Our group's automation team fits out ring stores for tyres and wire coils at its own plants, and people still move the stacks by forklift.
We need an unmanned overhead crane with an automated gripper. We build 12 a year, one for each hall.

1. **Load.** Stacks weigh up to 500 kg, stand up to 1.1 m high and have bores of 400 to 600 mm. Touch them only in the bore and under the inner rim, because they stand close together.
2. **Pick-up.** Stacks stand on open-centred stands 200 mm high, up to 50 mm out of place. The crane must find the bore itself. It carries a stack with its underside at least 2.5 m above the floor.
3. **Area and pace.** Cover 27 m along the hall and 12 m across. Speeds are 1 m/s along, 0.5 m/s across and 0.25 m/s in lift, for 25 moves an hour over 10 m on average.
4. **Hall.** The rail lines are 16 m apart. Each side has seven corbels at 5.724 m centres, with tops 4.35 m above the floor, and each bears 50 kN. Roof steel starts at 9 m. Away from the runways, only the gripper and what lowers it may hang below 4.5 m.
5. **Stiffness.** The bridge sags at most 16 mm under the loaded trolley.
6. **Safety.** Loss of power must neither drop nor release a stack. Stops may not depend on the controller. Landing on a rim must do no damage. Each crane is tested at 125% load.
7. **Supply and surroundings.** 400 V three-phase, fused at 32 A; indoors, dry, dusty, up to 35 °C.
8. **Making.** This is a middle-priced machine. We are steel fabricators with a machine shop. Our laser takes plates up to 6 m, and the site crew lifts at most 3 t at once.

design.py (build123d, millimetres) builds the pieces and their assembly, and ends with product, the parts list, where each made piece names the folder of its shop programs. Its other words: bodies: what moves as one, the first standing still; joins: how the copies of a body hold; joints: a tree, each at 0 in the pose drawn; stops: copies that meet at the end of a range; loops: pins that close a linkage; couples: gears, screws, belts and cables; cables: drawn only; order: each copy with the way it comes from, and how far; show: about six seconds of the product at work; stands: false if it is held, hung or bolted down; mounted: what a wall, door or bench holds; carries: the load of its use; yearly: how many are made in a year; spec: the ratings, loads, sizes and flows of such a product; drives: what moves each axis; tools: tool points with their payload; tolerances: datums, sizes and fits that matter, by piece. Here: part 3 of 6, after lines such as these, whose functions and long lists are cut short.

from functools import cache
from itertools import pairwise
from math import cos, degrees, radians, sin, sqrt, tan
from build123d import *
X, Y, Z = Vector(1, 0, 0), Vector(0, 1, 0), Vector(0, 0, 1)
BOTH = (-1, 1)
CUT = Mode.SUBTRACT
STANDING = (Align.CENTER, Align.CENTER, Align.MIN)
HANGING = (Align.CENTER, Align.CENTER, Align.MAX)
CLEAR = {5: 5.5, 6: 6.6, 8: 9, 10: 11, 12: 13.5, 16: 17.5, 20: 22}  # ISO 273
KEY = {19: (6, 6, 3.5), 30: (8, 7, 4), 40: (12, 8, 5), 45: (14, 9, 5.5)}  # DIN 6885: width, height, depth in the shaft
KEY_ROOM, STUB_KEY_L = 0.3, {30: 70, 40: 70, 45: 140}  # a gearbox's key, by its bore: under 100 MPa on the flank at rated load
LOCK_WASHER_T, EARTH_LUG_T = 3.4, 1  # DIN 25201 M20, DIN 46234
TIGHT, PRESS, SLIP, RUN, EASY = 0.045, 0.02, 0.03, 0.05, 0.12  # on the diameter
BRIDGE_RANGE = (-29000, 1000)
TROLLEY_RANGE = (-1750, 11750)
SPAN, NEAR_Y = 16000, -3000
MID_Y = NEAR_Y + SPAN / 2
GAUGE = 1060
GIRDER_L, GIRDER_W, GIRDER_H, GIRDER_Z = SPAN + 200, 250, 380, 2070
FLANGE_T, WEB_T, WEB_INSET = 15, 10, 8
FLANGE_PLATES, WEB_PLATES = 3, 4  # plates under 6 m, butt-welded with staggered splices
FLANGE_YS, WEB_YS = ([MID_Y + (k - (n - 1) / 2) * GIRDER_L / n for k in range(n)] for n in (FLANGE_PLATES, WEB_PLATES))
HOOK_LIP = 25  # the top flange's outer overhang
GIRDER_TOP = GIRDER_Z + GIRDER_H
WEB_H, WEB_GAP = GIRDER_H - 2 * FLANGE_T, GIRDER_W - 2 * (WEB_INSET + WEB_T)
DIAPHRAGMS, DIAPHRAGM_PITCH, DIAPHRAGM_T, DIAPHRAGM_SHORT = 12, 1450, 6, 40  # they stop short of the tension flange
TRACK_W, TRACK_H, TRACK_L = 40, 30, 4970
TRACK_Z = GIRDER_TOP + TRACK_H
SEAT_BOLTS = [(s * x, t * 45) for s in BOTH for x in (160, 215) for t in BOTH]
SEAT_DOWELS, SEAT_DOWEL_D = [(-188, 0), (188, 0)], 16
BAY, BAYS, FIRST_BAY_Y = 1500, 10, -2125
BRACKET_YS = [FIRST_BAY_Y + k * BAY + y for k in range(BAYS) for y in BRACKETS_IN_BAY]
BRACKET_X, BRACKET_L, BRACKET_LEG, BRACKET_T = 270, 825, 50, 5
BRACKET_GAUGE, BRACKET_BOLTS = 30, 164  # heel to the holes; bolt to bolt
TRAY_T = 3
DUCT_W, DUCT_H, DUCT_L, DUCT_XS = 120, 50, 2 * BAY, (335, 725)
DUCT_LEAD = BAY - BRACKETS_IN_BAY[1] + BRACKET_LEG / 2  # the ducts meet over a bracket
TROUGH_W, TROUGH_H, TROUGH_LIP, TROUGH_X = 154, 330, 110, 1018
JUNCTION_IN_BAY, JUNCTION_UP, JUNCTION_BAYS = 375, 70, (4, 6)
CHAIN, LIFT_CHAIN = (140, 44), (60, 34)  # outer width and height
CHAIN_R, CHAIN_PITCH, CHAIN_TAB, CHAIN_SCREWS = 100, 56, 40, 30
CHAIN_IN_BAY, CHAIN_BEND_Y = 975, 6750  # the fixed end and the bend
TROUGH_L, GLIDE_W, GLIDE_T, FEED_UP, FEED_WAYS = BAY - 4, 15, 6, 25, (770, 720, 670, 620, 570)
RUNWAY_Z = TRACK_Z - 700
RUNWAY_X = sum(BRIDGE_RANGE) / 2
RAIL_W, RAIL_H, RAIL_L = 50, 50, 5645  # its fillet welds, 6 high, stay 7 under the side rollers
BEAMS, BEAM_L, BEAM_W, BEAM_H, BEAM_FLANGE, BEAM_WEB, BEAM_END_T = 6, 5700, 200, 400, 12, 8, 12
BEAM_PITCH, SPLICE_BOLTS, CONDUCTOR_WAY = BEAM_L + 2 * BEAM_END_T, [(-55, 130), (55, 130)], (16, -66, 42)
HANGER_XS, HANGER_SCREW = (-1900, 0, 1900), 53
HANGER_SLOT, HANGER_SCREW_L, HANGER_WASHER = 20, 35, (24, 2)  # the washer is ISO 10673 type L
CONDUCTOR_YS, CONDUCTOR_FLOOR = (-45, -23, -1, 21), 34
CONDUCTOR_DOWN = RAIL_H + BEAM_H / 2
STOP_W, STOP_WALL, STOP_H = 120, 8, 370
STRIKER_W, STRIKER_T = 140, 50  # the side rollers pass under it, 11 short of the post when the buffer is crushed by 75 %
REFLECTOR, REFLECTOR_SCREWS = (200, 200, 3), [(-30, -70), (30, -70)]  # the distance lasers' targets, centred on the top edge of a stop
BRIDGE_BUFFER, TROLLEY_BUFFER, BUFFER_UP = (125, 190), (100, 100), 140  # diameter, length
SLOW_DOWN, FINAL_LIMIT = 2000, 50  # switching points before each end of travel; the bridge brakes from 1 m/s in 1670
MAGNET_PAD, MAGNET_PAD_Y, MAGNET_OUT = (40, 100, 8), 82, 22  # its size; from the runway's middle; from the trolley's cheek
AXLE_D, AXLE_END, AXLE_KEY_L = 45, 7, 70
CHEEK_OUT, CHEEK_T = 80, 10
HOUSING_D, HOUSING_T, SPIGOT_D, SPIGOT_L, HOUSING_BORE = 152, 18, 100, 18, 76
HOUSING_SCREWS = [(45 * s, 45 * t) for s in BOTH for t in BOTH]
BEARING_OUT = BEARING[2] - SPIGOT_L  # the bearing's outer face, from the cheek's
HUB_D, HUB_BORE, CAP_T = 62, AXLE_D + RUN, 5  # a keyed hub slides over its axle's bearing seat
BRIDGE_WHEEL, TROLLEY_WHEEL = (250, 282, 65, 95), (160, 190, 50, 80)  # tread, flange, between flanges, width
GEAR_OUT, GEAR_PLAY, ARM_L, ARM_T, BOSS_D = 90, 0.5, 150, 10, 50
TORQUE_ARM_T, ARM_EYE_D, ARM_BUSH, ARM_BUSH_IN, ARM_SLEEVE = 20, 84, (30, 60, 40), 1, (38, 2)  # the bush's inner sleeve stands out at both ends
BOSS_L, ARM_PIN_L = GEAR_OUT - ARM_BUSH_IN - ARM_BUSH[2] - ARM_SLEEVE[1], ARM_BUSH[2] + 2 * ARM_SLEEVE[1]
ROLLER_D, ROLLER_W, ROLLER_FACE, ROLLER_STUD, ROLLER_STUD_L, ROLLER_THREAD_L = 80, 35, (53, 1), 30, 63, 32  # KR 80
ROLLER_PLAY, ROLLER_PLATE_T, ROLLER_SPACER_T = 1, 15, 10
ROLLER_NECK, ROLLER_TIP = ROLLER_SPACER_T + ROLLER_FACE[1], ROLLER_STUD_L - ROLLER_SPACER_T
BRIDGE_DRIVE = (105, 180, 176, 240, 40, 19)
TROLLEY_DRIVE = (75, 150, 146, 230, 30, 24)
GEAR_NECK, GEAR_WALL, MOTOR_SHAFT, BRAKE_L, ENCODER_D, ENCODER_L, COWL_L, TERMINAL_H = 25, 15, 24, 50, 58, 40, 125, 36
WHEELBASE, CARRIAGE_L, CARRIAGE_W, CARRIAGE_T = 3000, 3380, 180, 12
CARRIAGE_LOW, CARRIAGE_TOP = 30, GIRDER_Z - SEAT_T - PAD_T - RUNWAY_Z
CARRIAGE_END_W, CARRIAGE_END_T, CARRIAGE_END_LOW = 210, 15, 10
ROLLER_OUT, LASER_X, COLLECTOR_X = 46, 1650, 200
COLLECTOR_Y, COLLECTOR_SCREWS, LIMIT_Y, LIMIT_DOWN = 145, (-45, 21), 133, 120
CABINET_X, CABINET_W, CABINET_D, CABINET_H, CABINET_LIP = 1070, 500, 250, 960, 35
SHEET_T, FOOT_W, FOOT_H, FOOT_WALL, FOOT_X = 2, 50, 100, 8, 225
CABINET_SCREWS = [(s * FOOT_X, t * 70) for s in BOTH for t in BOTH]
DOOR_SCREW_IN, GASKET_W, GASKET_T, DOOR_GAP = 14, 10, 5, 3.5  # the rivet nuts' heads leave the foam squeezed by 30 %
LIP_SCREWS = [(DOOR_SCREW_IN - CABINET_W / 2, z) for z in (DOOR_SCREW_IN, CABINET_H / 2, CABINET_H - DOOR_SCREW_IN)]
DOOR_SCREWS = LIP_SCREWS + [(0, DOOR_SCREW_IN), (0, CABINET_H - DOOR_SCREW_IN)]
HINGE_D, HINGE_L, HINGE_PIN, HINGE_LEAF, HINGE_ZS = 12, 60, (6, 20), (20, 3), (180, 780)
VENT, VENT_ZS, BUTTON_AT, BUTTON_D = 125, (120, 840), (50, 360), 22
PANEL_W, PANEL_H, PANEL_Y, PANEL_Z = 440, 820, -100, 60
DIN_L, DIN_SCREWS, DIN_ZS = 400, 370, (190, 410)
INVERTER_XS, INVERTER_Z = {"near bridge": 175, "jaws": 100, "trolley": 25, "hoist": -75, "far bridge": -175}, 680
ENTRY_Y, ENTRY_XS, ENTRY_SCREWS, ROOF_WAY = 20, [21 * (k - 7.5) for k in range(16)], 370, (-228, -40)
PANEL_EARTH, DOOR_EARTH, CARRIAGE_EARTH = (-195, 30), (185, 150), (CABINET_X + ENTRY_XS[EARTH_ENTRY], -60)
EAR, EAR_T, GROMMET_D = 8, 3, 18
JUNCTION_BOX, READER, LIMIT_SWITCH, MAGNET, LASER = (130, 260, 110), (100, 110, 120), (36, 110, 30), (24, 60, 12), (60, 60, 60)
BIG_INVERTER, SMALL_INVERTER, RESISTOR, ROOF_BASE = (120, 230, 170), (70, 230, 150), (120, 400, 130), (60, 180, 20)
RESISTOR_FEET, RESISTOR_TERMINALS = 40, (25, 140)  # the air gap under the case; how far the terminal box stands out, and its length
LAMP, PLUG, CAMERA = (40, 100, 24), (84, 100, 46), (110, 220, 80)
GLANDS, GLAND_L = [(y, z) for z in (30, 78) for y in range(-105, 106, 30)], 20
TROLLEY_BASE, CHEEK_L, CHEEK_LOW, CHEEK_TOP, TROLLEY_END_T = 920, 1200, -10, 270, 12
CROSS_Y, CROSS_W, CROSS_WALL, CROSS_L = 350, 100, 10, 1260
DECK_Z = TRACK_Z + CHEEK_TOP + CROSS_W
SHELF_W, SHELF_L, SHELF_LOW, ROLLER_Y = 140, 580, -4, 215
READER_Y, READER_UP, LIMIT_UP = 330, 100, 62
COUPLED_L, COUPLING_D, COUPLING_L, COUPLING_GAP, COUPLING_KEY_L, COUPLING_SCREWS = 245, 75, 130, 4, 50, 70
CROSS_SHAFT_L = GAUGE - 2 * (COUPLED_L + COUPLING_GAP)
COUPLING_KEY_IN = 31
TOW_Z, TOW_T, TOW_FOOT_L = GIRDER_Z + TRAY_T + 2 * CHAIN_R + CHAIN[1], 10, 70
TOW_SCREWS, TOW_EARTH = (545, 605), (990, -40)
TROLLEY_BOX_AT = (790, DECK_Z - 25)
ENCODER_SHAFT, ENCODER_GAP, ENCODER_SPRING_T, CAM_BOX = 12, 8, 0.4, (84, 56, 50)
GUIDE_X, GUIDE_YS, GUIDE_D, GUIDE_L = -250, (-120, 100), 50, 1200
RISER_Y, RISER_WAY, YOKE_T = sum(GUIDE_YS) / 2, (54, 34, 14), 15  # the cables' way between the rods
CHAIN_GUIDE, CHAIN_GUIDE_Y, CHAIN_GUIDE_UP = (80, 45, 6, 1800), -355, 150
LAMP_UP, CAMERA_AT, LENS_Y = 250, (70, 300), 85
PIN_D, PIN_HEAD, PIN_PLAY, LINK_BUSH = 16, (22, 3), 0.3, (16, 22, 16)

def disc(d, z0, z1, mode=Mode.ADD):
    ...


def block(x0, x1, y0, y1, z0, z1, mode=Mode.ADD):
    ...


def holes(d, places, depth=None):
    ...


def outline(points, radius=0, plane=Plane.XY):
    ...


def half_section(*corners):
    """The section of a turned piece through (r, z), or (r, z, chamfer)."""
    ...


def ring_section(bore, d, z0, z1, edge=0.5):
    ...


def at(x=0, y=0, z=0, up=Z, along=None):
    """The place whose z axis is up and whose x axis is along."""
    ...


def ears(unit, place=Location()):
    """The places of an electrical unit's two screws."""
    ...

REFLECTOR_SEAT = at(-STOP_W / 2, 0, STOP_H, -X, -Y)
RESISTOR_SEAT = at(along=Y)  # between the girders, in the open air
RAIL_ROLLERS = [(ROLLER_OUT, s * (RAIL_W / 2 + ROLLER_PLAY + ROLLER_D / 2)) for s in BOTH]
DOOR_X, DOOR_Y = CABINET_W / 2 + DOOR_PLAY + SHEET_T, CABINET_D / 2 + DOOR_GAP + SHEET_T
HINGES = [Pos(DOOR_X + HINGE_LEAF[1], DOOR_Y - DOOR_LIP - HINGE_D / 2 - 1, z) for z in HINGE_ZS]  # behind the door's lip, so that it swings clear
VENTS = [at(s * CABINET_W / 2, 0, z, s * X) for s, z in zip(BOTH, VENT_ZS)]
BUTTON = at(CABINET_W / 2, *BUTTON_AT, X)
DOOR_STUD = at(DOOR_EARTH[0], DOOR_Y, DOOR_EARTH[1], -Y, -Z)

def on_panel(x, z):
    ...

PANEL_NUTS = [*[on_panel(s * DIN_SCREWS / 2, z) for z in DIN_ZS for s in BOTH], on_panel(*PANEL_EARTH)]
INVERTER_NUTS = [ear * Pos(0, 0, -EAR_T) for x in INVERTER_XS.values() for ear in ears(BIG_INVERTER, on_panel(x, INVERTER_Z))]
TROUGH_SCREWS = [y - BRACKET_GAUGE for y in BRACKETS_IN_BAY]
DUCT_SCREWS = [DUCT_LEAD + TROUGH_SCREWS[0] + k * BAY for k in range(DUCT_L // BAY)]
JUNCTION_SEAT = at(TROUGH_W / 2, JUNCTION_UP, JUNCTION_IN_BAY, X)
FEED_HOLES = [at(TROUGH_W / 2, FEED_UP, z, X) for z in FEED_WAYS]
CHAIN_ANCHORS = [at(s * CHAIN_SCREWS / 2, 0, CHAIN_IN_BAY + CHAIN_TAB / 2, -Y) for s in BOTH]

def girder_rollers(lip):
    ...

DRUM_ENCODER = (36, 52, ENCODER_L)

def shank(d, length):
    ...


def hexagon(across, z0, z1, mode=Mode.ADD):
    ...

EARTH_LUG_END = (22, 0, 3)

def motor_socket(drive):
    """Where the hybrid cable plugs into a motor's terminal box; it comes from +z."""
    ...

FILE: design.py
@cache
def make_motor_rotor(drive, nose=GEAR_NECK + GEAR_WALL):
    _, _, d, length, _, _ = drive
    fan = length + BRAKE_L + ENCODER_L + 5
    with BuildPart() as piece:
        disc(MOTOR_SHAFT, RUN - nose, fan + 20)
        disc(0.5 * d, 25.05, length - 25.05)
        with Locations((0, 0, fan)), PolarLocations(0, 3, angular_range=180):
            Box(d - 30, 3, 20, align=STANDING)
    return piece.part


@cache
def make_motor_brake(drive):
    with BuildPart() as piece:
        revolve(ring_section(MOTOR_SHAFT + 1, 0.72 * drive[2], 0, BRAKE_L, 2), Axis.Z)
        revolve(ring_section(0.6 * drive[2], drive[2], 8, 16), Axis.Z, mode=CUT)  # the lining, between flange and armature
    return piece.part


@cache
def make_motor_encoder():
    with BuildPart() as piece:
        revolve(ring_section(MOTOR_SHAFT + 0.2, ENCODER_D, 0, ENCODER_L, 1), Axis.Z)
    return piece.part


# ======== Bought: electrical units


def eared_case(unit, edge=4):
    width, length, height = unit
    with BuildSketch() as case:
        RectangleRounded(width, length, edge)
    extrude(case.sketch, height)
    Box(18, length + 4 * EAR, EAR_T, align=STANDING)
    holes(CLEAR[5], ears(unit))


@cache
def make_drum_encoder():
    with BuildPart() as piece:
        disc(ENCODER_D - 1, 0, ENCODER_L)
        with BuildSketch(Plane.XY.offset(ENCODER_L)):
            RectangleRounded(*CAM_BOX[:2], 8)  # the geared cams and their contacts
        extrude(amount=CAM_BOX[2])
        disc(20.1, 0, 30, CUT)
        disc(44, 24, 28, CUT)
    return piece.part


@cache
def make_stator_coupling():  # holds the encoder against turning, and gives 1 along the shaft and 0.3 across
    foot = DRUM_ENCODER[1] / 2
    side = [(foot + 2 * EAR, 0), (foot + 2, 0), (foot - 6, ENCODER_GAP - ENCODER_SPRING_T)]
    under = side + [(-y, z) for y, z in reversed(side)]
    with BuildPart() as piece:
        extrude(outline(under + [(y, z + ENCODER_SPRING_T) for y, z in reversed(under)], plane=Plane.YZ), DRUM_ENCODER[0] / 2, both=True)
        holes(2 * ENCODER_SHAFT, [(0, 0)])
        holes(CLEAR[5], ears(DRUM_ENCODER))
    return piece.part


@cache
def make_encoder_hub():
    with BuildPart() as piece:
        disc(20, 1, 29)
        disc(42, 24.1, 27.9)
        disc(ENCODER_SHAFT - SLIP, 0, 22, CUT)
    return piece.part


@cache
def make_junction_box():
    width, length, height = JUNCTION_BOX
    with BuildPart() as piece:
        eared_case(JUNCTION_BOX, 8)
        block(4 - width / 2, width / 2 - 4, 6 - length / 2, length / 2 - 6, 4, height - 4, CUT)
        block(-25, 15, -110, 110, 4, 50)  # terminals
        with Locations(*[at(width / 2, y, z, X) for y, z in GLANDS]):
            disc(26, 0, GLAND_L)
            Hole(7.5, GLAND_L)
        with Locations((0, 0, height)), GridLocations(width - 24, length - 24, 2, 2):
            disc(9, 0, 2)  # lid screws
    return piece.part


@cache
def make_sensor(unit):
    with BuildPart() as piece:
        eared_case(unit)
        with Locations((0, 0, unit[2])):
            disc(12, 0, 10)  # M12 socket
    return piece.part


@cache
def make_switch_magnet():
    with BuildPart() as piece:
        eared_case(MAGNET)
    return piece.part


@cache
def make_distance_laser():
    with BuildPart() as piece:
        add(make_sensor(LASER))
        with Locations((LASER[0] / 2, 0, LASER[2] / 2)):
            Box(2, 30, 30, mode=CUT)  # its window looks along the runway
    return piece.part


@cache
def make_laser_reflector():
    with BuildPart() as piece:
        Box(*REFLECTOR, align=STANDING)
        holes(CLEAR[5], REFLECTOR_SCREWS)
    return piece.part


@cache
def make_barcode_reader():
    with BuildPart() as piece:
        add(make_sensor(READER))
        with Locations((0, -READER[1] / 2, 20)):
            Box(70, 2, 24, mode=CUT)  # its window looks down on the tape
    return piece.part


@cache
def make_inverter(unit):
    width, length, height = unit
    with BuildPart() as piece:
        eared_case(unit)
        with Locations((0, 0, 28)), GridLocations(10, 0, int(width / 10) - 1, 1):
            Box(6, length, 36, mode=CUT)  # heat sink
        block(-25, 25, 20, 90, height, height + 4)  # keypad
    return piece.part


@cache
def make_brake_resistor():
    (width, length, height), (out, long) = RESISTOR, RESISTOR_TERMINALS
    with BuildPart() as piece:
        block(-width / 2, width / 2, -length / 2, length / 2, RESISTOR_FEET, height)
        with GridLocations(0, 16, 1, 23):
            Box(width - 30, 7, height, align=STANDING, mode=CUT)  # the air rises through it
        with Locations(*[Rot(0, 0, turn) * Pos(0, length / 2) for turn in (0, 180)]):
            block(-width / 2, width / 2, -EAR_T, 0, 0, RESISTOR_FEET)
            block(-width / 2, width / 2, 0, 2 * EAR, 0, EAR_T)
        block(-width / 2 - out, 12 - width / 2, -long / 2, long / 2, 8, RESISTOR_FEET)  # terminals, on the cold side
        holes(CLEAR[5], ears(RESISTOR))
    return piece.part


@cache
def make_beacon():
    with BuildPart() as piece:
        eared_case(ROOF_BASE)
        disc(56, 0, 170)
        fillet(piece.edges().sort_by(Axis.Z)[-1], 12)
    return piece.part


@cache
def make_antenna():
    with BuildPart() as piece:
        eared_case(ROOF_BASE)
        with GridLocations(0, 110, 1, 2):
            disc(24, 0, 130)
        fillet(piece.edges().group_by(Axis.Z)[-1], 8)
    return piece.part


@cache
def make_status_lamp():
    with BuildPart() as piece:
        eared_case(LAMP, 12)
        fillet(piece.edges().group_by(Axis.Z)[-1], 8)
    return piece.part


PLUG_GLANDS = [at(s * 27, PLUG[1] / 2 + 10, 30, Y) for s in BOTH]


@cache
def make_gripper_plug():
    with BuildPart() as piece:
        eared_case(PLUG)
        block(-PLUG[0] / 2 - 4, PLUG[0] / 2 + 4, -35, 35, 18, 28)  # locking lever
        with Locations(*PLUG_GLANDS):
            disc(26, -10, 0)
    return piece.part


@cache
def make_camera():
    with BuildPart() as piece:
        eared_case(CAMERA, 10)
        chamfer(piece.edges().group_by(Axis.Z)[-1], 5)
        with Locations((0, LENS_Y)):
            disc(40, -60, 0)
            disc(32, -60, -56, CUT)
    return piece.part


PROBE_L = 60


@cache
def make_probe():  # M12 x 1 barrel, IEC 60947-5-2
    with BuildPart() as piece:
        disc(12, 0, PROBE_L - 10)
        disc(10, 0, PROBE_L)
    return piece.part


@cache
def make_probe_nut():
    with BuildPart() as piece:
        hexagon(17, 0, 4)
        holes(12, [(0, 0)])
    return piece.part


@cache
def make_grommet(wall, bore):
    with BuildPart() as piece:
        disc(24, -2, 0)
        disc(GROMMET_D, 0, wall)
        disc(22, wall, wall + 2)
        holes(bore, [(0, 0)])
    return piece.part


@cache
def make_cable_collar():
    with BuildPart() as piece:
        for grown, low, high, mode in ((3, 0, 2, Mode.ADD), (0.2, -8, 0, Mode.ADD), (-2, -8, 2, CUT)):
            with BuildSketch(Plane.XY.offset(low)):
                RectangleRounded(*RISER_WAY)
                offset(amount=grown)
            extrude(amount=high - low, mode=mode)
    return piece.part


@cache
def make_din_rail():  # IEC 60715, 35 x 7.5
    with BuildPart() as piece:
        Box(DIN_L, 27, 7.5, align=STANDING)
        block(-DIN_L / 2, DIN_L / 2, -17.5, 17.5, 6.5, 7.5)
        block(-DIN_L / 2, DIN_L / 2, -12.5, 12.5, 1, 7.5, CUT)
        holes(CLEAR[5], [(s * DIN_SCREWS / 2, 0) for s in BOTH])
    return piece.part


MODULE_H, MODULE_TERMINAL = 90, 35


@cache
def make_module(width, depth):
    x = width / 2
    with BuildPart() as piece:
        block(-x, x, -MODULE_H / 2, MODULE_H / 2, 4.5, 50)
        block(-x, x, -24, 24, 50, depth)
        block(-x, x, -17.55, 17.55, 6.45, 7.5, CUT)
        block(-x, x, -16.9, 16.9, 4.5, 6.45, CUT)  # the catches behind the rail
        with Locations((0, 0, 50)), GridLocations(12, 70, int(width / 13), 2):
            Hole(2.5, 5)  # terminal screws
    return piece.part


@cache
def make_cable_entry():
    with BuildPart() as piece:
        Box(ENTRY_SCREWS + 20, 46, EAR_T, align=STANDING)
        Box(ENTRY_SCREWS - 20, 40, 16, align=STANDING)
        holes(15, [(x, 0) for x in ENTRY_XS])
        holes(CLEAR[5], [(s * ENTRY_SCREWS / 2, 0) for s in BOTH])
    return piece.part


@cache
def make_door_gasket():  # at its free thickness
    width, height = (size - 2 * CABINET_LIP + 2 for size in (CABINET_W, CABINET_H))
    with BuildPart() as piece:
        Box(width + 2 * GASKET_W, height + 2 * GASKET_W, GASKET_T, align=STANDING)
        Box(width, height, GASKET_T, align=STANDING, mode=CUT)
    return piece.part


@cache
def make_hinge_pin():
    (d, length), (leaf, t) = HINGE_PIN, HINGE_LEAF
    wall = CABINET_W / 2 - DOOR_X - t
    with BuildPart() as piece:
        revolve(half_section((0, -HINGE_L / 2), (HINGE_D / 2, -HINGE_L / 2), (HINGE_D / 2, 0), ((d - EASY) / 2, 0), ((d - EASY) / 2, length, 1), (0, length)), Axis.Z)
        block(wall, wall + t, -leaf, 0, -HINGE_L / 2, -1)
    return piece.part


@cache
def make_hinge_socket():
    (d, length), (leaf, t) = HINGE_PIN, HINGE_LEAF
    with BuildPart() as piece:
        disc(HINGE_D, 0, HINGE_L / 2)
        block(-t, 0, 0, leaf, 1, HINGE_L / 2)
        disc(d, 0, length + 2, CUT)
    return piece.part


@cache
def make_vent(depth):
    with BuildPart() as piece:
        Box(VENT + 24, VENT + 24, 8, align=STANDING)
        Box(VENT - 0.2, VENT - 0.2, depth, align=HANGING)
        block(-VENT / 2 - 0.6, VENT / 2 + 0.6, -15, 15, -SHEET_T - 3, -SHEET_T)  # catches
        disc(VENT - 10, -depth, 0, CUT)
        with GridLocations(0, 12, 1, 9):
            Box(VENT - 16, 6, 8, align=STANDING, mode=CUT)
    return piece.part


@cache
def make_stop_button():
    with BuildPart() as piece:
        shank(BUTTON_D, 16)
        disc(30, 0, 18)
        disc(40, 18, 32)
        fillet(piece.edges().sort_by(Axis.Z)[-1], 8)
    return piece.part


@cache
def make_switch_handle():
    with BuildPart() as piece:
        shank(BUTTON_D, 16)
        disc(62, 0, 12)
        Box(14, 58, 34, align=STANDING)
    return piece.part


CONTACTS_L = 50


@cache
def make_contact_block(width):
    with BuildPart() as piece:
        Box(width, width, CONTACTS_L, align=STANDING)
        disc(BUTTON_D, 0, 18, CUT)
    return piece.part


@cache
def make_conductor_line():  # the middle hanger locates it; the outer two are slotted along the line
    with BuildPart() as piece:
        with Locations(*[(x, 0) for x in HANGER_XS]):
            Box(40, 130, 22, align=STANDING)
        with Locations(*[(0, y) for y in CONDUCTOR_YS]):
            block(-BEAM_PITCH / 2, BEAM_PITCH / 2, -8, 8, 22, CONDUCTOR_FLOOR + 12)
            block(-BEAM_L, BEAM_L, -4, 4, CONDUCTOR_FLOOR, CONDUCTOR_FLOOR + 12, CUT)
        holes(CLEAR[8], [(HANGER_XS[1], HANGER_SCREW)])
        with BuildSketch():
            with Locations(*[(x, HANGER_SCREW) for x in HANGER_XS[::2]]):
                SlotOverall(HANGER_SLOT, CLEAR[8])
        extrude(amount=CONDUCTOR_FLOOR, mode=CUT)
    return piece.part


END_FEED = (BEAM_L / 2 - 40, BEAM_L / 2 + 120, -62, 38, 14, 62)


@cache
def make_feed_section():
    with BuildPart() as piece:
        add(make_conductor_line())
        block(*END_FEED)
    return piece.part


@cache
def make_collector():
    shoe = BEAM_WEB / 2 + CONDUCTOR_FLOOR - COLLECTOR_Y
    with BuildPart() as piece:
        block(0, 22, -20, 20, CONDUCTOR_YS[0] - 20, CONDUCTOR_YS[-1] + 20)
        for z in CONDUCTOR_YS:
            arm = [(0, -20), (70, shoe + 22), (40, shoe + 22), (45, shoe), (125, shoe), (130, shoe + 22), (92, shoe + 22), (22, -20)]
            extrude(outline(arm, plane=Plane.XY.offset(z)), 2.5, both=True)
        holes(CLEAR[8], [at(0, 0, z, X) for z in COLLECTOR_SCREWS])
    return piece.part


@cache
def make_slab(length, width, thickness):
    with BuildPart() as piece:
        Box(length, width, thickness, align=STANDING)
    return piece.part


CHAIN_BAND, CHAIN_BAR = 8, 4


@cache
def make_chain_end(width, height):
    """A cable chain's end bracket and first three links, along +y."""
    with BuildPart() as piece:
        block(-width / 2, width / 2, 0, CHAIN_TAB + height / 2, 0, CHAIN_BAR)
        for s in BOTH:
            with BuildSketch(Plane.YZ.offset(s * (width - CHAIN_BAND) / 2)):
                with Locations((CHAIN_TAB + 1.5 * CHAIN_PITCH - 8, height / 2)), GridLocations(CHAIN_PITCH, 0, 3, 1):
                    SlotOverall(CHAIN_PITCH + 16, height)
            extrude(amount=CHAIN_BAND / 2, both=True)
        with Locations(*[(0, CHAIN_TAB + (k + 0.5) * CHAIN_PITCH - 8, z) for k in range(3) for z in (0, height - CHAIN_BAR)]):
            Box(width, 16, CHAIN_BAR, align=STANDING)
        holes(CLEAR[6], [(s * CHAIN_SCREWS / 2, CHAIN_TAB / 2) for s in BOTH])
    return piece.part


@cache
def make_chain_bend():
    """The links in a cable chain's travelling bend, about z."""
    width, height = CHAIN
    with BuildPart() as piece:
        with BuildSketch():
            SlotCenterPoint((-3 * CHAIN_PITCH, 0), (0, 0), 2 * CHAIN_R + height)
            SlotCenterPoint((-3 * CHAIN_PITCH, 0), (0, 0), 2 * CHAIN_R - height, mode=CUT)
            split(bisect_by=Plane.YZ.offset(-3 * CHAIN_PITCH))
        extrude(amount=width / 2, both=True)
        Box(12 * CHAIN_PITCH, 4 * CHAIN_R, width - 2 * CHAIN_BAND, mode=CUT)
        for r in (CHAIN_R + s * (height / 2 - 1.5 * CHAIN_BAR) for s in BOTH):
            with PolarLocations(r, 7, -90, 180, endpoint=True):
                Box(CHAIN_BAR, 16, width)
            with Locations((-1.5 * CHAIN_PITCH, 0)), GridLocations(CHAIN_PITCH, 2 * r, 2, 2):
                Box(16, CHAIN_BAR, width)
    return piece.part


# ======== Where each copy goes, on which body, how it is held, and in which order

# Screws without a locknut or lock washer go in with thread locker; earth lugs lie on bare metal.
AT, BODIES, JOINS, JOINTS, COUPLES, LOOPS, CABLES = {}, {"runway": []}, [], [], [], [], []
HERE, OVER = Location(), Rot(180, 0, 0)


def point(place, x=0, y=0, z=0):
    return (place * Pos(x, y, z)).position


def heading(place, way=Z):
    return point(place, *way) - place.position


def numbers(vector):
    return [round(v, 5) + 0 for v in vector]


def join(kind, copies, others):
    JOINS.extend([a, b, kind] for a in copies for b in others)


def join_pairs(kind, copies, others):
    JOINS.extend([a, b, kind] for a, b in zip(copies, others))


def hinge(body, on, place, **more):
    JOINTS.append({"name": body, "type": "hinge", "on": on, "moves": body, "at": numbers(place.position), "axis": numbers(heading(place)), **more})


def slide(name, on, body, where, axis, travel, **more):
    JOINTS.append({"name": name, "type": "slide", "on": on, "moves": body, "at": where, "axis": numbers(axis), "range": numbers(travel), **more})


class Bench:
    """A group that is built aside. Places are given in its frame; a copy comes in along its own z, or along way."""

    def __init__(self, name, body, frame=HERE):
        self.name, self.body, self.frame, self.steps = name, body, frame, []

    def add(self, piece, place, body=None):
        AT.setdefault(piece, []).append(self.frame * place)
        copy = f"{piece}-{len(AT[piece])}"
        BODIES.setdefault(body or self.body, []).append(copy)
        return copy

    def step(self, copies, way, travel, **more):
        self.steps.append({"put": copies, "from": numbers(heading(self.frame, way)), "travel": travel, **more})

    def round_corner(self, *moves):
        """The last step's way in has further legs."""
        step = self.steps[-1]
        step["path"] = [numbers(Vector(step["from"]) * step["travel"]), *[numbers(heading(self.frame, move)) for move in moves]]

    def put(self, piece, places, way=None, travel=60, body=None, **joins):
        places = places if isinstance(places, list) else [places]
        copies, sides = [self.add(piece, place, body) for place in places], {}
        for copy, place in zip(copies, places):
            sides.setdefault(tuple(numbers(heading(place) if way is None else way)), []).append(copy)
        for side, together in sides.items():
            self.step(together, side, travel)
        for kind, others in joins.items():
            join(kind, copies, others)
        return copies

    def unit(self, parts, way, travel):
        """The parts of one bought unit, as (piece, place, body), go in together."""
        copies = [self.add(*part) for part in parts]
        self.step(copies, way, travel)
        return copies

    def take(self, group, way, travel, **more):
        self.steps.append({"group": group.name, "steps": group.steps})
        self.step([f"@{group.name}"], way, travel, **more)


def splice(bench, pieces, places, way=None):
    """Plates in a row, butt-welded and ground flush."""
    plates = []
    for piece, place in zip(pieces, places):
        plates += bench.put(piece, place, way, weld=plates[-1:])
    return plates


def key_at(d, z):
    return at(d / 2 - KEY[d][2], 0, z, X)


def fit_bearings(bench, faces, shaft, body, caps):
    """Bearing, circlip and flange housing on each cheek's outer face. Both bearings are pressed on first, while an anvil reaches the shaft's ends."""
    for face in faces:
        seat = face * Pos(0, 0, -SPIGOT_L)
        inner, _ = bench.unit([("Roller bearing inner", seat, body), ("Roller bearing outer", seat)], heading(face), 360)
        join("press", [inner], shaft)
        bench.put("Circlip 45", face * Pos(0, 0, BEARING_OUT), travel=340, body=body, snap=shaft)
    for face, cap in zip(faces, caps):
        bench.put("Bearing housing", face, travel=360)
        if cap:
            bench.put(cap, face * Pos(0, 0, HOUSING_T))
        bench.put("Cap screw M10x35" if cap else "Cap screw M10x30", [face * Pos(x, y, HOUSING_T + CAP_T * bool(cap)) for x, y in HOUSING_SCREWS])

def fit_wheel(bench, body, centre, wheel_piece, axle_piece, caps):
    if body not in BODIES:
        hinge(body, bench.body, bench.frame * centre)
    shaft = Bench(f"{axle_piece.lower()} of {body}", body, bench.frame * centre)
    axles = shaft.put(axle_piece, HERE)
    shaft.put("Key 14x70", key_at(AXLE_D, 0), press=axles)
    wheels = bench.put(wheel_piece, centre, -Z, 320, body)
    bench.take(shaft, heading(centre), 450)
    fit_bearings(bench, [centre * side * Pos(0, 0, CHEEK_OUT) for side in (HERE, OVER)], axles, body, caps)
    return wheels[0], axles


def roll(body, place, wheel_copy, rail, joint, travel, tread):
    """A wheel that rolls on top of a fixed rail."""
    turns = heading(place).cross(Z).dot(travel) * degrees(2 / tread)
    COUPLES.append({"follows": body, "drive": joint, "friction": True, "ratio": round(turns, 4), "between": [rail, wheel_copy]})


def motor_parts(name, rotor, flange, drive):
    return [(f"{name} motor stator", flange), (f"{name} motor rotor", flange, rotor), (f"{name} motor brake", flange * Pos(0, 0, drive[3])),
            (f"{name} motor encoder", flange * Pos(0, 0, drive[3] + BRAKE_L))]


SOCKETS = {}


def gear_up(bench, body, flange, drive, copies):
    hinge(f"rotor of {body}", bench.body, bench.frame * flange)
    COUPLES.append({"follows": f"rotor of {body}", "drive": body, "ratio": drive[5], "between": [copies[3], copies[1]], "unit": True})
    SOCKETS[body] = bench.frame * flange * Pos(*motor_socket(drive))


def fit_drive(bench, name, drive, face, arm_turn, shaft, boss, body):
    """A hollow-shaft gearmotor, keyed to the stub and held by its torque arm; its motor lies along face's x."""
    half, width, _, _, bore, _ = drive
    case = face * Pos(0, 0, GEAR_OUT)
    arm, flange = case * Rot(0, 0, arm_turn), case * at(half + GEAR_NECK, 0, width / 2, X, Z)
    gearmotor = Bench(f"gearmotor of {body}", bench.body, bench.frame)
    parts = [(f"{name} gear case", case), (f"{name} gear output", case, body), *motor_parts(name, f"rotor of {body}", flange, drive)]
    gear_up(bench, body, flange, drive, gearmotor.unit(parts, Z, 100))
    lever = gearmotor.put("Torque arm", arm * OVER)
    gearmotor.put("Arm bush", arm * OVER * Pos(ARM_L, 0, ARM_BUSH_IN), press=lever)
    gearmotor.put("Cap screw M12x35", [arm * OVER * Pos(x, y, TORQUE_ARM_T) for x, y in HOUSING_SCREWS])
    if bore == AXLE_D:
        bench.put("Circlip 45", case * OVER * Pos(0, 0, GEAR_PLAY), heading(face), width + 20, body, snap=shaft)
    bench.put(f"Key {KEY[bore][0]}x{STUB_KEY_L[bore]}", case * key_at(bore, width / 2), travel=20, body=body, press=shaft)
    bench.take(gearmotor, heading(face), width + 60)
    bench.put("Circlip 30", arm * Pos(ARM_L, 0, BOSS_L + ARM_PIN_L - GEAR_OUT), travel=width + 20, snap=boss)
    bench.put(f"Circlip {bore}", case * Pos(0, 0, width), body=body, snap=shaft)


def fit_rollers(bench, places):
    for place in places:
        body = f"side roller {len(AT.get('Roller stud', [])) + 1}"
        roller = Bench(body, bench.body, bench.frame * place)
        roller.unit([("Roller stud", HERE), ("Roller ring", HERE, body)], Z, 70)
        roller.put("Roller spacer", Pos(0, 0, -ROLLER_SPACER_T), travel=70)
        bench.take(roller, -Z, 70)
        bench.put("Roller spacer", place * Pos(0, 0, ROLLER_PLATE_T), travel=40)
        bench.put("Roller nut", place * Pos(0, 0, ROLLER_PLATE_T + ROLLER_SPACER_T), travel=30)
        hinge(body, bench.body, bench.frame * place * Pos(0, 0, -ROLLER_NECK - ROLLER_W / 2))


def fit_unit(bench, piece, unit, place, travel=60):
    bench.put(piece, place, travel=travel)
    bench.put("Button screw M5x10", ears(unit, place), travel=unit[2] + 40)
    return bench.frame * place


def fit_magnet(bench, place, flange):
    bench.put("Magnet pad", place, weld=[flange])
    fit_unit(bench, "Switch magnet", MAGNET, place * Pos(0, 0, MAGNET_PAD[2]))


def fit_earth(bench, place, fastener="Button screw M5x10"):
    """A ring lug with a screw or nut of its own; its wire leaves along the place's x."""
    bench.put("Earth lug", place, travel=20)
    bench.put(fastener, place * Pos(0, 0, EARTH_LUG_T), travel=20)
    return bench.frame * place * Pos(*EARTH_LUG_END)


def fit_chain_end(bench, piece, place, screw="Button screw M6x10"):
    bench.put(piece, place, travel=20)
    bench.put(screw, [place * Pos(s * CHAIN_SCREWS / 2, CHAIN_TAB / 2, CHAIN_BAR) for s in BOTH], travel=20)
    return bench.frame * place


def fit_locked_bolts(bench, places, body):
    bench.put("Lock washer M20", places, body=body)
    bench.put("Hex bolt M20x50", [place * Pos(0, 0, LOCK_WASHER_T) for place in places], body=body)


def fit_collars(bench, plate, low, thickness):
    bench.put("Cable collar", [at(GUIDE_X, RISER_Y, low, -Z), at(GUIDE_X, RISER_Y, low + thickness)], travel=20, press=plate)


def fit_probe(bench, piece, face, inside):
    """A barrel sensor in a wall, with its tip inside under the face."""
    bench.put(piece, face * Pos(0, 0, -inside), travel=inside + 5)
    bench.put("Sensor nut", face, travel=PROBE_L - inside + 2)
    return bench.frame * face * Pos(0, 0, PROBE_L - inside)


def fit_pin(bench, piece, grip, middle, body, eye):
    pins = bench.put(piece, middle * Pos(0, 0, grip / 2), travel=grip + 8, body=body, press=eye[:1])
    bench.put("Circlip 16", middle * OVER * Pos(0, 0, grip / 2 + PIN_PLAY), travel=8, body=body, snap=pins)


# ---- Runway: two lines of six welded beams on the hall's corbels
site = Bench("site", "runway")
TRACKS = [(NEAR_Y, 1, "near"), (NEAR_Y + SPAN, -1, "far")]
BRIDGE_REACH = CARRIAGE_L / 2 + CARRIAGE_END_T + BRIDGE_BUFFER[1] + STRIKER_T
beam_z, corbelled, tops, splices, runway_rails, runway_stops, strikers = RUNWAY_Z - RAIL_H, [], [], [], [], [], []
for y, inward, name in TRACKS:
    for k in (n - (BEAMS - 1) / 2 for n in range(BEAMS)):
        x = RUNWAY_X + k * BEAM_PITCH
        web_place = at(x, y - BEAM_WEB / 2, beam_z - BEAM_H / 2, Y, -X)
        corbelled += site.put("Runway flange", Pos(x, y, beam_z - BEAM_H))
        web = site.put("Runway web", web_place, Z, weld=corbelled[-1:])
        tops += site.put("Runway flange", Pos(x, y, beam_z - BEAM_FLANGE), weld=web)
        beam_ends = [at(x + s * (BEAM_L + BEAM_END_T) / 2 - BEAM_END_T / 2, y, beam_z - BEAM_H / 2, X) for s in BOTH]
        site.put("Runway end plate", beam_ends, Z, BEAM_H, weld=corbelled[-1:] + web + tops[-1:])
        splices += [beam_ends[0] * Pos(*bolt) for bolt in SPLICE_BOLTS if k > (1 - BEAMS) / 2]
    for k, top in enumerate(tops[-BEAMS:]):
        runway_rails += site.put("Runway rail", at(RUNWAY_X + (k - (BEAMS - 1) / 2) * (RAIL_L + 1), y, RUNWAY_Z - RAIL_H / 2, X), Z, weld=[top])
    for s, end, top in zip(BOTH, BRIDGE_RANGE, tops[-BEAMS::BEAMS - 1]):
        runway_stops += site.put("End stop", Pos(end + s * (BRIDGE_REACH + STOP_W / 2), y, beam_z), weld=[top])
        strikers += site.put("Buffer striker", at(end + s * BRIDGE_REACH, y, RUNWAY_Z + BUFFER_UP, -s * X), weld=runway_stops[-1:])
site.put("Hex bolt M16x45", [bolt * Pos(0, 0, BEAM_END_T) for bolt in splices])
site.put("Nut M16", [bolt * OVER * Pos(0, 0, BEAM_END_T) for bolt in splices])
for s, end, top in zip(BOTH, BRIDGE_RANGE, tops[::BEAMS - 1]):
    for side, before in zip(BOTH, (FINAL_LIMIT, SLOW_DOWN)):  # each has a track and a switch of its own
        x, z = end + COLLECTOR_X + LIMIT_SWITCH[2] / 2 - s * before, beam_z - BEAM_FLANGE - MAGNET_PAD[0] / 2
        fit_magnet(site, at(x, NEAR_Y + side * MAGNET_PAD_Y, z, side * Y, s * Z), top)
for k, web_place in enumerate(AT["Runway web"][:BEAMS]):
    site.put("Conductor line" if k else "Feed section", web_place * Pos(0, 0, BEAM_WEB), travel=120)
    site.put("Washer screw M8x35", [web_place * Pos(x, HANGER_SCREW, BEAM_WEB + 22) for x in HANGER_XS], travel=120)
reflectors = [stop * REFLECTOR_SEAT for stop in AT["End stop"][1::2]]
site.put("Laser reflector", reflectors)
site.put("Button screw M5x10", [reflector * Pos(*screw, REFLECTOR[2]) for reflector in reflectors for screw in REFLECTOR_SCREWS])

# ---- End carriages
slide("bridge", "runway", "bridge", [0, NEAR_Y, RUNWAY_Z], X, BRIDGE_RANGE, lifts_off=True)
LASERS = []
for (y, inward, name), rail in zip(TRACKS, runway_rails[BEAMS - 1::BEAMS]):
    carriage = Bench(f"{name} end carriage", "bridge", Pos(0, y, RUNWAY_Z))
    driven = at(WHEELBASE / 2, 0, BRIDGE_WHEEL[0] / 2, inward * Y, Z)
    bottom = carriage.put("Carriage bottom", Pos(0, 0, CARRIAGE_LOW))
    walls = carriage.put("Carriage diaphragm", [at(s * GAUGE / 2, 0, (CARRIAGE_LOW + CARRIAGE_TOP) / 2, s * X) for s in BOTH], Z, weld=bottom)
    webs = carriage.put("Carriage web", [at(0, s * (CHEEK_OUT - CHEEK_T), 0, s * Y, -s * X) for s in BOTH], weld=bottom + walls)
    top = carriage.put("Carriage top", Pos(0, 0, CARRIAGE_TOP - CARRIAGE_T), weld=webs)
    pads = carriage.put("Carriage pad", [Pos(s * GAUGE / 2, 0, CARRIAGE_TOP) for s in BOTH], weld=top)
    ends = [at(s * CARRIAGE_L / 2, 0, 0, s * X, s * Y) for s in BOTH]
    end_plates = carriage.put("Carriage end", ends, weld=webs)
    boss = carriage.put("Torque boss", Pos(-ARM_L, 0) * driven * Pos(0, 0, CHEEK_OUT), weld=[webs[inward > 0]])
    if name == "near":  # side rollers guide this carriage alone, so the span may stray
        shelves = [at(s * (CARRIAGE_L / 2 + CARRIAGE_END_T), 0, CARRIAGE_END_LOW, Z, s * X) for s in BOTH]
        join_pairs("weld", carriage.put("Roller plate", shelves, -Z), end_plates)
        carriage.put("Collector arm", at(COLLECTOR_X - ARM_T, 0, 0, X), Y, weld=webs[1:])
        carriage.put("Switch arm", at(COLLECTOR_X, 0, 0, -X, -Y), -Y, weld=webs[:1])
        carriage.put("Cabinet foot", [at(s * CABINET_X + t * FOOT_X, 0, CARRIAGE_TOP + FOOT_H / 2, -Y) for s in BOTH for t in BOTH], Z, weld=top)
        fit_rollers(carriage, [shelf * Pos(*roller) for shelf in shelves for roller in RAIL_ROLLERS])
        BRIDGE_FINAL, BRIDGE_SLOW = (fit_unit(carriage, "Limit switch", LIMIT_SWITCH, at(COLLECTOR_X, s * LIMIT_Y, -LIMIT_DOWN, X, -Y)) for s in BOTH)
        BRAKE_RESISTOR = fit_unit(carriage, "Brake resistor", RESISTOR, Pos(0, 0, CARRIAGE_TOP) * RESISTOR_SEAT)
        BRIDGE_LUG = fit_earth(carriage, at(*CARRIAGE_EARTH, CARRIAGE_TOP, Z, Y))
    for s, pad in zip(BOTH, pads):
        carriage.put("Dowel 16x40", [Pos(s * GAUGE / 2 + x, v, CARRIAGE_TOP + 2) for x, v in SEAT_DOWELS], press=[pad])
    fit_wheel(carriage, f"{name} idle wheel", Pos(-WHEELBASE, 0) * driven, "Bridge wheel", "Idle axle", ["Bearing cap"] * 2)
    wheel_copy, axles = fit_wheel(carriage, f"{name} drive wheel", driven, "Bridge wheel", "Bridge drive axle", [None, "Bearing cap"])
    roll(f"{name} drive wheel", driven, wheel_copy, rail, "bridge", X, BRIDGE_WHEEL[0])
    fit_drive(carriage, "Bridge", BRIDGE_DRIVE, driven * Pos(0, 0, CHEEK_OUT), -90 * inward, axles, boss, f"{name} drive wheel")
    carriage.put("Bridge buffer", [end * Pos(0, BUFFER_UP, CARRIAGE_END_T) for end in ends])
    LASERS.append(fit_unit(carriage, "Distance laser", LASER, Pos(LASER_X, 0, CARRIAGE_TOP)))
    site.take(carriage, Z, 700)
COLLECTOR = Pos(COLLECTOR_X, NEAR_Y + COLLECTOR_Y, RUNWAY_Z - CONDUCTOR_DOWN)
site.put("Collector", COLLECTOR, Y, 150, "bridge")
site.put("Cap screw M8x30", [COLLECTOR * at(22, 0, z, X) for z in COLLECTOR_SCREWS], body="bridge")

# ---- Girders: built on the top flange and closed by the bottom one, with submerged-arc fillets along both
TROLLEY_REACH = CHEEK_L / 2 + TROLLEY_END_T + TROLLEY_BUFFER[1]
trolley_rails, trolley_stops, JUNCTIONS = [], [], []
for s, name, lower in zip(BOTH, ("left", "right"), (["Bottom flange"] * FLANGE_PLATES, [f"{part} bracket flange" for part in ("Near", "Middle", "Far")])):
    girder, x = Bench(f"{name} girder", "bridge"), s * GAUGE / 2
    top = splice(girder, ["Top flange"] * FLANGE_PLATES, [at(x + s * HOOK_LIP / 2, y, GIRDER_TOP - FLANGE_T, Z, Y) for y in FLANGE_YS])
    walls = girder.put("Girder diaphragm", [at(x, MID_Y + (k - (DIAPHRAGMS - 1) / 2) * DIAPHRAGM_PITCH, GIRDER_Z + (GIRDER_H + DIAPHRAGM_SHORT) / 2, Y) for k in range(DIAPHRAGMS)], -Z)
    webs = [splice(girder, ["Girder web"] * WEB_PLATES, [at(x + t * WEB_GAP / 2, y, GIRDER_Z + GIRDER_H / 2, t * X, t * Y) for y in WEB_YS]) for t in BOTH]
    bottom = splice(girder, lower, [at(x, y, GIRDER_Z, Z, Y) for y in FLANGE_YS], -Z)
    for k, wall in enumerate(walls):
        join("weld", [wall], [row[k * len(row) // DIAPHRAGMS] for row in (top, *webs)])
    for web in webs:
        for k in range(FLANGE_PLATES):
            join("weld", web[k:k + 2], [bottom[k], top[k]])
    for t, under, over in zip(BOTH, bottom[::2], top[::2]):
        girder.put("Girder cap", at(x, MID_Y + t * GIRDER_L / 2, GIRDER_Z + GIRDER_H / 2, t * Y), weld=[under, over])
    seat_places = [at(x, y, GIRDER_Z, -Z) for y, _, _ in TRACKS]
    join_pairs("weld", girder.put("Girder seat", seat_places), bottom[::2])
    trolley_rails += girder.put("Trolley rail", [at(x, MID_Y + k * (TRACK_L + 1), TRACK_Z - TRACK_H / 2, Y) for k in (-1, 0, 1)], Z)
    trolley_stops += girder.put("End stop", [Pos(x, end + t * (TROLLEY_REACH + STOP_W / 2), GIRDER_TOP) for t, end in zip(BOTH, TROLLEY_RANGE)])
    join_pairs("weld", trolley_rails[-3:] + trolley_stops[-2:], top + top[::2])
    if name == "left":
        girder.put("Barcode tape", at(x + GIRDER_W / 2 - 25, MID_Y - READER_Y, GIRDER_TOP, Z, Y), glue=top)
    else:
        for t, end, over in zip(BOTH, TROLLEY_RANGE, top[::2]):
            for side, before in zip(BOTH, (SLOW_DOWN, FINAL_LIMIT)):
                fit_magnet(girder, at(x + side * (CHEEK_OUT + MAGNET_OUT), end - side * READER_Y - t * before, GIRDER_TOP, Z, t * X), over)
        girder.put("Cross bracket", [at(BRACKET_X, y, GIRDER_Z, X, -Y) for y in BRACKET_YS], -Z)
        girder.put("Hex bolt M12x20", [at(x + t * BRACKET_BOLTS / 2, y - BRACKET_GAUGE, GIRDER_Z - BRACKET_T, -Z) for y in BRACKET_YS for t in BOTH])
        ducts = [at(u, FIRST_BAY_Y - DUCT_LEAD + k * DUCT_L, GIRDER_Z, Y, -X) for u in DUCT_XS for k in range(BAYS * BAY // DUCT_L)]
        girder.put("Cable duct", ducts, Z)
        girder.put("Button screw M5x8", [duct * at(0, TRAY_T, z, Y) for duct in ducts for z in DUCT_SCREWS])
        troughs = [at(TROUGH_X, FIRST_BAY_Y + k * BAY, GIRDER_Z, Y, -X) for k in range(BAYS)]
        for k, place in enumerate(troughs):
            bay, anchored = Bench(f"trough {k + 1}", "bridge", place), k == JUNCTION_BAYS[0]
            trough = bay.put("Anchor trough" if anchored else "Junction trough" if k in JUNCTION_BAYS else "Chain trough", HERE)
            if k <= JUNCTION_BAYS[0]:
                ledges = [Pos(t * ((TROUGH_W - GLIDE_W) / 2 - TRAY_T), TRAY_T + CHAIN[1] - GLIDE_T / 2) for t in BOTH]
                bay.put("Short glide rail" if anchored else "Glide rail", ledges, Y, TROUGH_H, weld=trough)
            if k in JUNCTION_BAYS:
                bay.put("Clinch stud M5x15", ears(JUNCTION_BOX, JUNCTION_SEAT * Pos(0, 0, -EAR_T - TRAY_T)), -X, 20, press=trough)
                bay.put("Junction box", JUNCTION_SEAT)
                bay.put("Locknut M5", ears(JUNCTION_BOX, JUNCTION_SEAT), travel=150)
                JUNCTIONS.append(place * JUNCTION_SEAT)
            if anchored:
                bay.put("Trough grommet", [hole * OVER for hole in FEED_HOLES], X, snap=trough)
                CHAIN_FIXED = fit_chain_end(bay, "Chain end", at(0, TRAY_T, CHAIN_IN_BAY, Y, -X), "Button screw M6x16")
                bay.put("Locknut M6", CHAIN_ANCHORS)
            girder.take(bay, Z, 500)
        girder.put("Button screw M5x8", [trough * at(0, TRAY_T, z, Y) for trough in troughs for z in TROUGH_SCREWS])
    site.take(girder, Z, 800)
    site.put("Hex bolt M20x40", [seat * OVER * Pos(u, v) for seat in seat_places for u, v in SEAT_BOLTS], body="bridge")
BEND_Z = GIRDER_Z + TRAY_T + CHAIN_R + CHAIN[1] / 2
site.put("Chain bend", at(TROUGH_X, CHAIN_BEND_Y, BEND_Z, X), Z, 400, "chain bend")

# ---- Cabinets on the near carriage, 1.6 m apart
BREAKER = (54, 75)
MODULES = {"Circuit breaker": BREAKER, "Hoist breaker": BREAKER, "Branch breaker": BREAKER, "Control breaker": BREAKER, "Contactor": (45, 90),
           "Brake rectifiers": (75, 70), "Terminal row": (130, 55), "Power supply": (60, 105), "Controller": (150, 85), "Safety relay": (90, 100),
           "Stop receiver": (45, 100), "Wireless client": (40, 95), "Load amplifier": (30, 90)}  # width, depth
RAILS = {"drive": [{"drive terminals": "Terminal row", "brake rectifiers": "Brake rectifiers", "second contactor": "Contactor", "first contactor": "Contactor",
                    "main breaker": "Circuit breaker"},
                   {**{f"{axis} breaker": "Hoist breaker" if axis == "hoist" else "Branch breaker" for axis in INVERTER_XS}, "control breaker": "Control breaker"}],
         "control": [{"control terminals": "Terminal row", "load amplifier": "Load amplifier", "power supply": "Power supply"},
                     {"safety relay": "Safety relay", "stop receiver": "Stop receiver", "controller": "Controller", "wireless client": "Wireless client"}]}
INVERTER_PIECES = dict(zip(INVERTER_XS, ("Bridge inverter", "Small inverter", "Small inverter", "Large inverter", "Bridge inverter")))
CABINETS, MOUNTED, CABINET_LUGS, INVERTERS = {}, {}, {}, {}
for s, name in zip(BOTH, ("control", "drive")):
    cabinet = Bench(f"{name} cabinet", "bridge", Pos(s * CABINET_X, NEAR_Y, RUNWAY_Z + CARRIAGE_TOP + FOOT_H + TRAY_T))
    CABINETS[name] = cabinet.frame
    shell, sheets = cabinet.put("Cabinet shell", HERE), []
    panel_nuts = [nut * OVER * Pos(0, 0, TRAY_T) for nut in PANEL_NUTS + INVERTER_NUTS * (name == "drive")]
    for piece, z, way, nuts in (("Mounting panel", PANEL_Z, Z, panel_nuts), ("Cabinet floor", -TRAY_T, -Z, [Pos(t * ENTRY_SCREWS / 2, ENTRY_Y, TRAY_T) for t in BOTH]),
                                ("Cabinet roof", CABINET_H, Z, ears(ROOF_BASE, at(z=EAR_T, up=-Z)))):
        sheet = Bench(f"{name} {piece.lower()}", "bridge", cabinet.frame * Pos(0, 0, z))
        plate = sheet.put(piece, HERE, weld=shell)
        sheets += plate
        sheet.put("Clinch nut", nuts, press=plate)
        cabinet.take(sheet, way, CABINET_H)
    sills = cabinet.put("Cabinet sill", [at(0, CABINET_D / 2 - SHEET_T, z, Y, t * X) for t, z in zip(BOTH, (0, CABINET_H))])
    join_pairs("weld", sills, sheets[1:])
    cabinet.put("Hinge pin", HINGES, X, weld=shell)
    join_pairs("stake", cabinet.put("Rivet nut", [at(x, CABINET_D / 2, z, Y) for x, z in DOOR_SCREWS]), shell * len(LIP_SCREWS) + sills)
    cabinet.put("Door gasket", at(0, CABINET_D / 2, CABINET_H / 2, Y), glue=shell)
    cabinet.put("Roof grommet", at(*ROOF_WAY, CABINET_H + TRAY_T, -Z), Z, snap=plate)
    panel_lug = fit_earth(cabinet, Pos(0, 0, PANEL_Z) * on_panel(*PANEL_EARTH) * Rot(0, 0, 90))
    cabinet.put("Cable entry", at(0, ENTRY_Y, -TRAY_T, -Z))
    cabinet.put("Button screw M5x10", [at(t * ENTRY_SCREWS / 2, ENTRY_Y, -TRAY_T - EAR_T, -Z) for t in BOTH])
    for z, row in zip(DIN_ZS, RAILS[name]):
        place = on_panel(0, PANEL_Z + z)
        rail, x = cabinet.put("DIN rail", place), 10 - DIN_SCREWS / 2
        cabinet.put("Button screw M5x10", [place * Pos(t * DIN_SCREWS / 2, 0, 1) for t in BOTH])
        for role, module in row.items():
            cabinet.put(module, place * Pos(x + MODULES[module][0] / 2, 0), snap=rail)
            MOUNTED[role] = AT[module][-1]
            x += MODULES[module][0] + 3
    if name == "drive":
        for axis, piece in INVERTER_PIECES.items():
            INVERTERS[axis] = fit_unit(cabinet, piece, BIG_INVERTER if axis == "hoist" else SMALL_INVERTER, on_panel(INVERTER_XS[axis], PANEL_Z + INVERTER_Z))
    fit_unit(cabinet, "Beacon" if name == "drive" else "Antenna", ROOF_BASE, Pos(0, 0, CABINET_H + TRAY_T))
    for piece, place in zip(("Filter fan", "Exit filter"), VENTS):
        cabinet.put(piece, place, snap=shell)
    cabinet.put("Main switch handle" if name == "drive" else "Stop button", BUTTON)
    cabinet.put("Main switch" if name == "drive" else "Stop contacts", BUTTON * OVER * Pos(0, 0, SHEET_T))
    cabinet.round_corner(Y * 200)
    door = Bench(f"{name} cabinet's door", "bridge", cabinet.frame)
    leaf = door.put("Cabinet door", HERE)
    door.put("Hinge socket", HINGES, X, weld=leaf)
    door.put("Clinch stud M5x12", DOOR_STUD, Y, press=leaf)
    CABINET_LUGS[name] = panel_lug, fit_earth(door, DOOR_STUD * Pos(0, 0, SHEET_T), "Locknut M5")
    site.take(cabinet, Z, 800)
    site.put("Cap screw M8x12", [cabinet.frame * Pos(x, y) for x, y in CABINET_SCREWS], body="bridge")
    site.take(door, Z, HINGE_PIN[1] + 5)  # it hangs on its hinges, and is screwed shut so that it takes a tool to open
    site.round_corner(Y * 120)
    site.put("Button screw M5x16", [cabinet.frame * at(x, DOOR_Y, z, Y) for x, z in DOOR_SCREWS], travel=20, body="bridge")

# ---- Trolley
slide("trolley", "bridge", "trolley", [0, 0, TRACK_Z], Y, TROLLEY_RANGE)
slide("chain bend", "bridge", "chain bend", [TROUGH_X, CHAIN_BEND_Y, BEND_Z], Y, [y / 2 for y in TROLLEY_RANGE], lifts_off=True)
COUPLES.append({"follows": "chain bend", "drive": "trolley", "ratio": 0.5, "cable": True})
trolley = Bench("trolley", "trolley")
AXLE_Z = TRACK_Z + TROLLEY_WHEEL[0] / 2
beams = trolley.put("Cross beam", [at(0, s * CROSS_Y, DECK_Z - CROSS_W / 2, X) for s in BOTH], Z)
rollers, ends, end_plates = [], [], []
for s in BOTH:
    x = s * GAUGE / 2
    cheeks = trolley.put("Trolley cheek", [at(x + s * t * (CHEEK_OUT - CHEEK_T), 0, TRACK_Z, s * t * X, s * t * Y) for t in BOTH], -Z, weld=beams)
    ends += [at(x, t * CHEEK_L / 2, TRACK_Z, t * Y, -t * X) for t in BOTH]
    end_plates += trolley.put("Trolley end", ends[-2:], weld=cheeks)
    if s < 0:  # side rollers hold both edges of the left top flange and no other, so the gauge may stray by the wheels' 5 of play
        for t, piece, lip, cheek in zip(BOTH, ("Roller shelf", "Outer roller shelf"), (0, HOOK_LIP), cheeks):
            shelf = at(x - t * CHEEK_OUT, 0, TRACK_Z + SHELF_LOW, Z, -t * X)
            trolley.put(piece, shelf, -Z, weld=[cheek])
            rollers += [shelf * Pos(*roller) for roller in girder_rollers(lip)]
driven = at(GAUGE / 2, TROLLEY_BASE / 2, AXLE_Z, X, -Y)
boss = trolley.put("Torque boss", Pos(0, 0, ARM_L) * driven * Pos(0, 0, CHEEK_OUT), weld=cheeks[1:])
LIFT_FIXED = at(GUIDE_X, CHAIN_GUIDE_Y + CHAIN_GUIDE[2], DECK_Z + CHAIN_GUIDE_UP, Y, -X)
trolley.put("Chain guide", Pos(GUIDE_X, CHAIN_GUIDE_Y, DECK_Z), weld=beams[:1])
fit_rollers(trolley, rollers)
for s, name in zip(BOTH, ("left", "right")):
    fit_wheel(trolley, f"{name} trolley wheel", at(s * GAUGE / 2, -TROLLEY_BASE / 2, AXLE_Z, s * X), "Trolley wheel", "Idle axle", ["Bearing cap"] * 2)
wheel_copy, axles = fit_wheel(trolley, "trolley wheelset", driven, "Trolley wheel", "Trolley drive axle", [None, None])
fit_wheel(trolley, "trolley wheelset", Pos(-GAUGE, 0) * driven * OVER, "Trolley wheel", "Coupled axle", ["Bearing cap", None])
roll("trolley wheelset", driven, wheel_copy, trolley_rails[3], "trolley", Y, TROLLEY_WHEEL[0])
middle = Pos(-GAUGE / 2, 0) * driven
joints = [middle * side * Pos(0, 0, -(CROSS_SHAFT_L + COUPLING_GAP) / 2) for side in (HERE, OVER)]
for s, stub in zip(BOTH, ("Coupled axle-1", "Trolley drive axle-1")):
    trolley.put("Key 14x50", middle * key_at(AXLE_D, s * (GAUGE / 2 - COUPLED_L + COUPLING_KEY_IN)), travel=20, body="trolley wheelset", press=[stub])
sleeves = trolley.put("Sleeve coupling", joints, travel=COUPLING_L, body="trolley wheelset")
cross = Bench("cross shaft", "trolley wheelset", middle)
shaft = cross.put("Cross shaft", HERE)
cross.put("Key 14x50", [key_at(AXLE_D, s * (CROSS_SHAFT_L / 2 - COUPLING_KEY_IN)) for s in BOTH], press=shaft)
pushed_back = {sleeve: [s * COUPLING_L / 2, 0, 0] for s, sleeve in zip(BOTH, sleeves)}
trolley.take(cross, -Z, 150, aside=pushed_back)
trolley.put("Set screw M8x12", [joint * at(0, AXLE_D / 2 + 12, s * COUPLING_SCREWS / 2, Y) for joint in joints for s in BOTH], body="trolley wheelset")
fit_drive(trolley, "Trolley", TROLLEY_DRIVE, driven * Pos(0, 0, CHEEK_OUT), -90, axles, boss, "trolley wheelset")
trolley.put("Trolley buffer", [end * Pos(0, BUFFER_UP, TROLLEY_END_T) for end in ends])
BARCODE = fit_unit(trolley, "Barcode reader", READER, at(CHEEK_OUT - GAUGE / 2, -READER_Y, TRACK_Z + READER_UP, X))
TROLLEY_SLOW, TROLLEY_FINAL = (fit_unit(trolley, "Limit switch", LIMIT_SWITCH, at(GAUGE / 2 + s * CHEEK_OUT, -s * READER_Y, TRACK_Z + LIMIT_UP, s * X)) for s in BOTH)
tow, TOW_Y = Bench("tow arm", "trolley"), CROSS_Y + CROSS_W / 2 + TOW_T
tow.put("Tow foot", Pos(TROUGH_X, TOW_Y + 10, TOW_Z), -Z, weld=tow.put("Tow arm", at(0, TOW_Y, DECK_Z, -Y)))
TROLLEY_BOX = fit_unit(tow, "Junction box", JUNCTION_BOX, at(TROLLEY_BOX_AT[0], TOW_Y, TROLLEY_BOX_AT[1], Y, Z))
CHAIN_MOVING = fit_chain_end(tow, "Chain end", at(TROUGH_X, TOW_Y + 10, TOW_Z, -Z, -X))
TROLLEY_LUG = fit_earth(tow, at(TOW_EARTH[0], TOW_Y, DECK_Z + TOW_EARTH[1], Y, Z))
trolley.take(tow, Y, 400)
trolley.put("Cap screw M10x20", [at(x, TOW_Y, DECK_Z - CROSS_W / 2, Y) for x in TOW_SCREWS])
fit_chain_end(trolley, "Lift chain end", LIFT_FIXED)
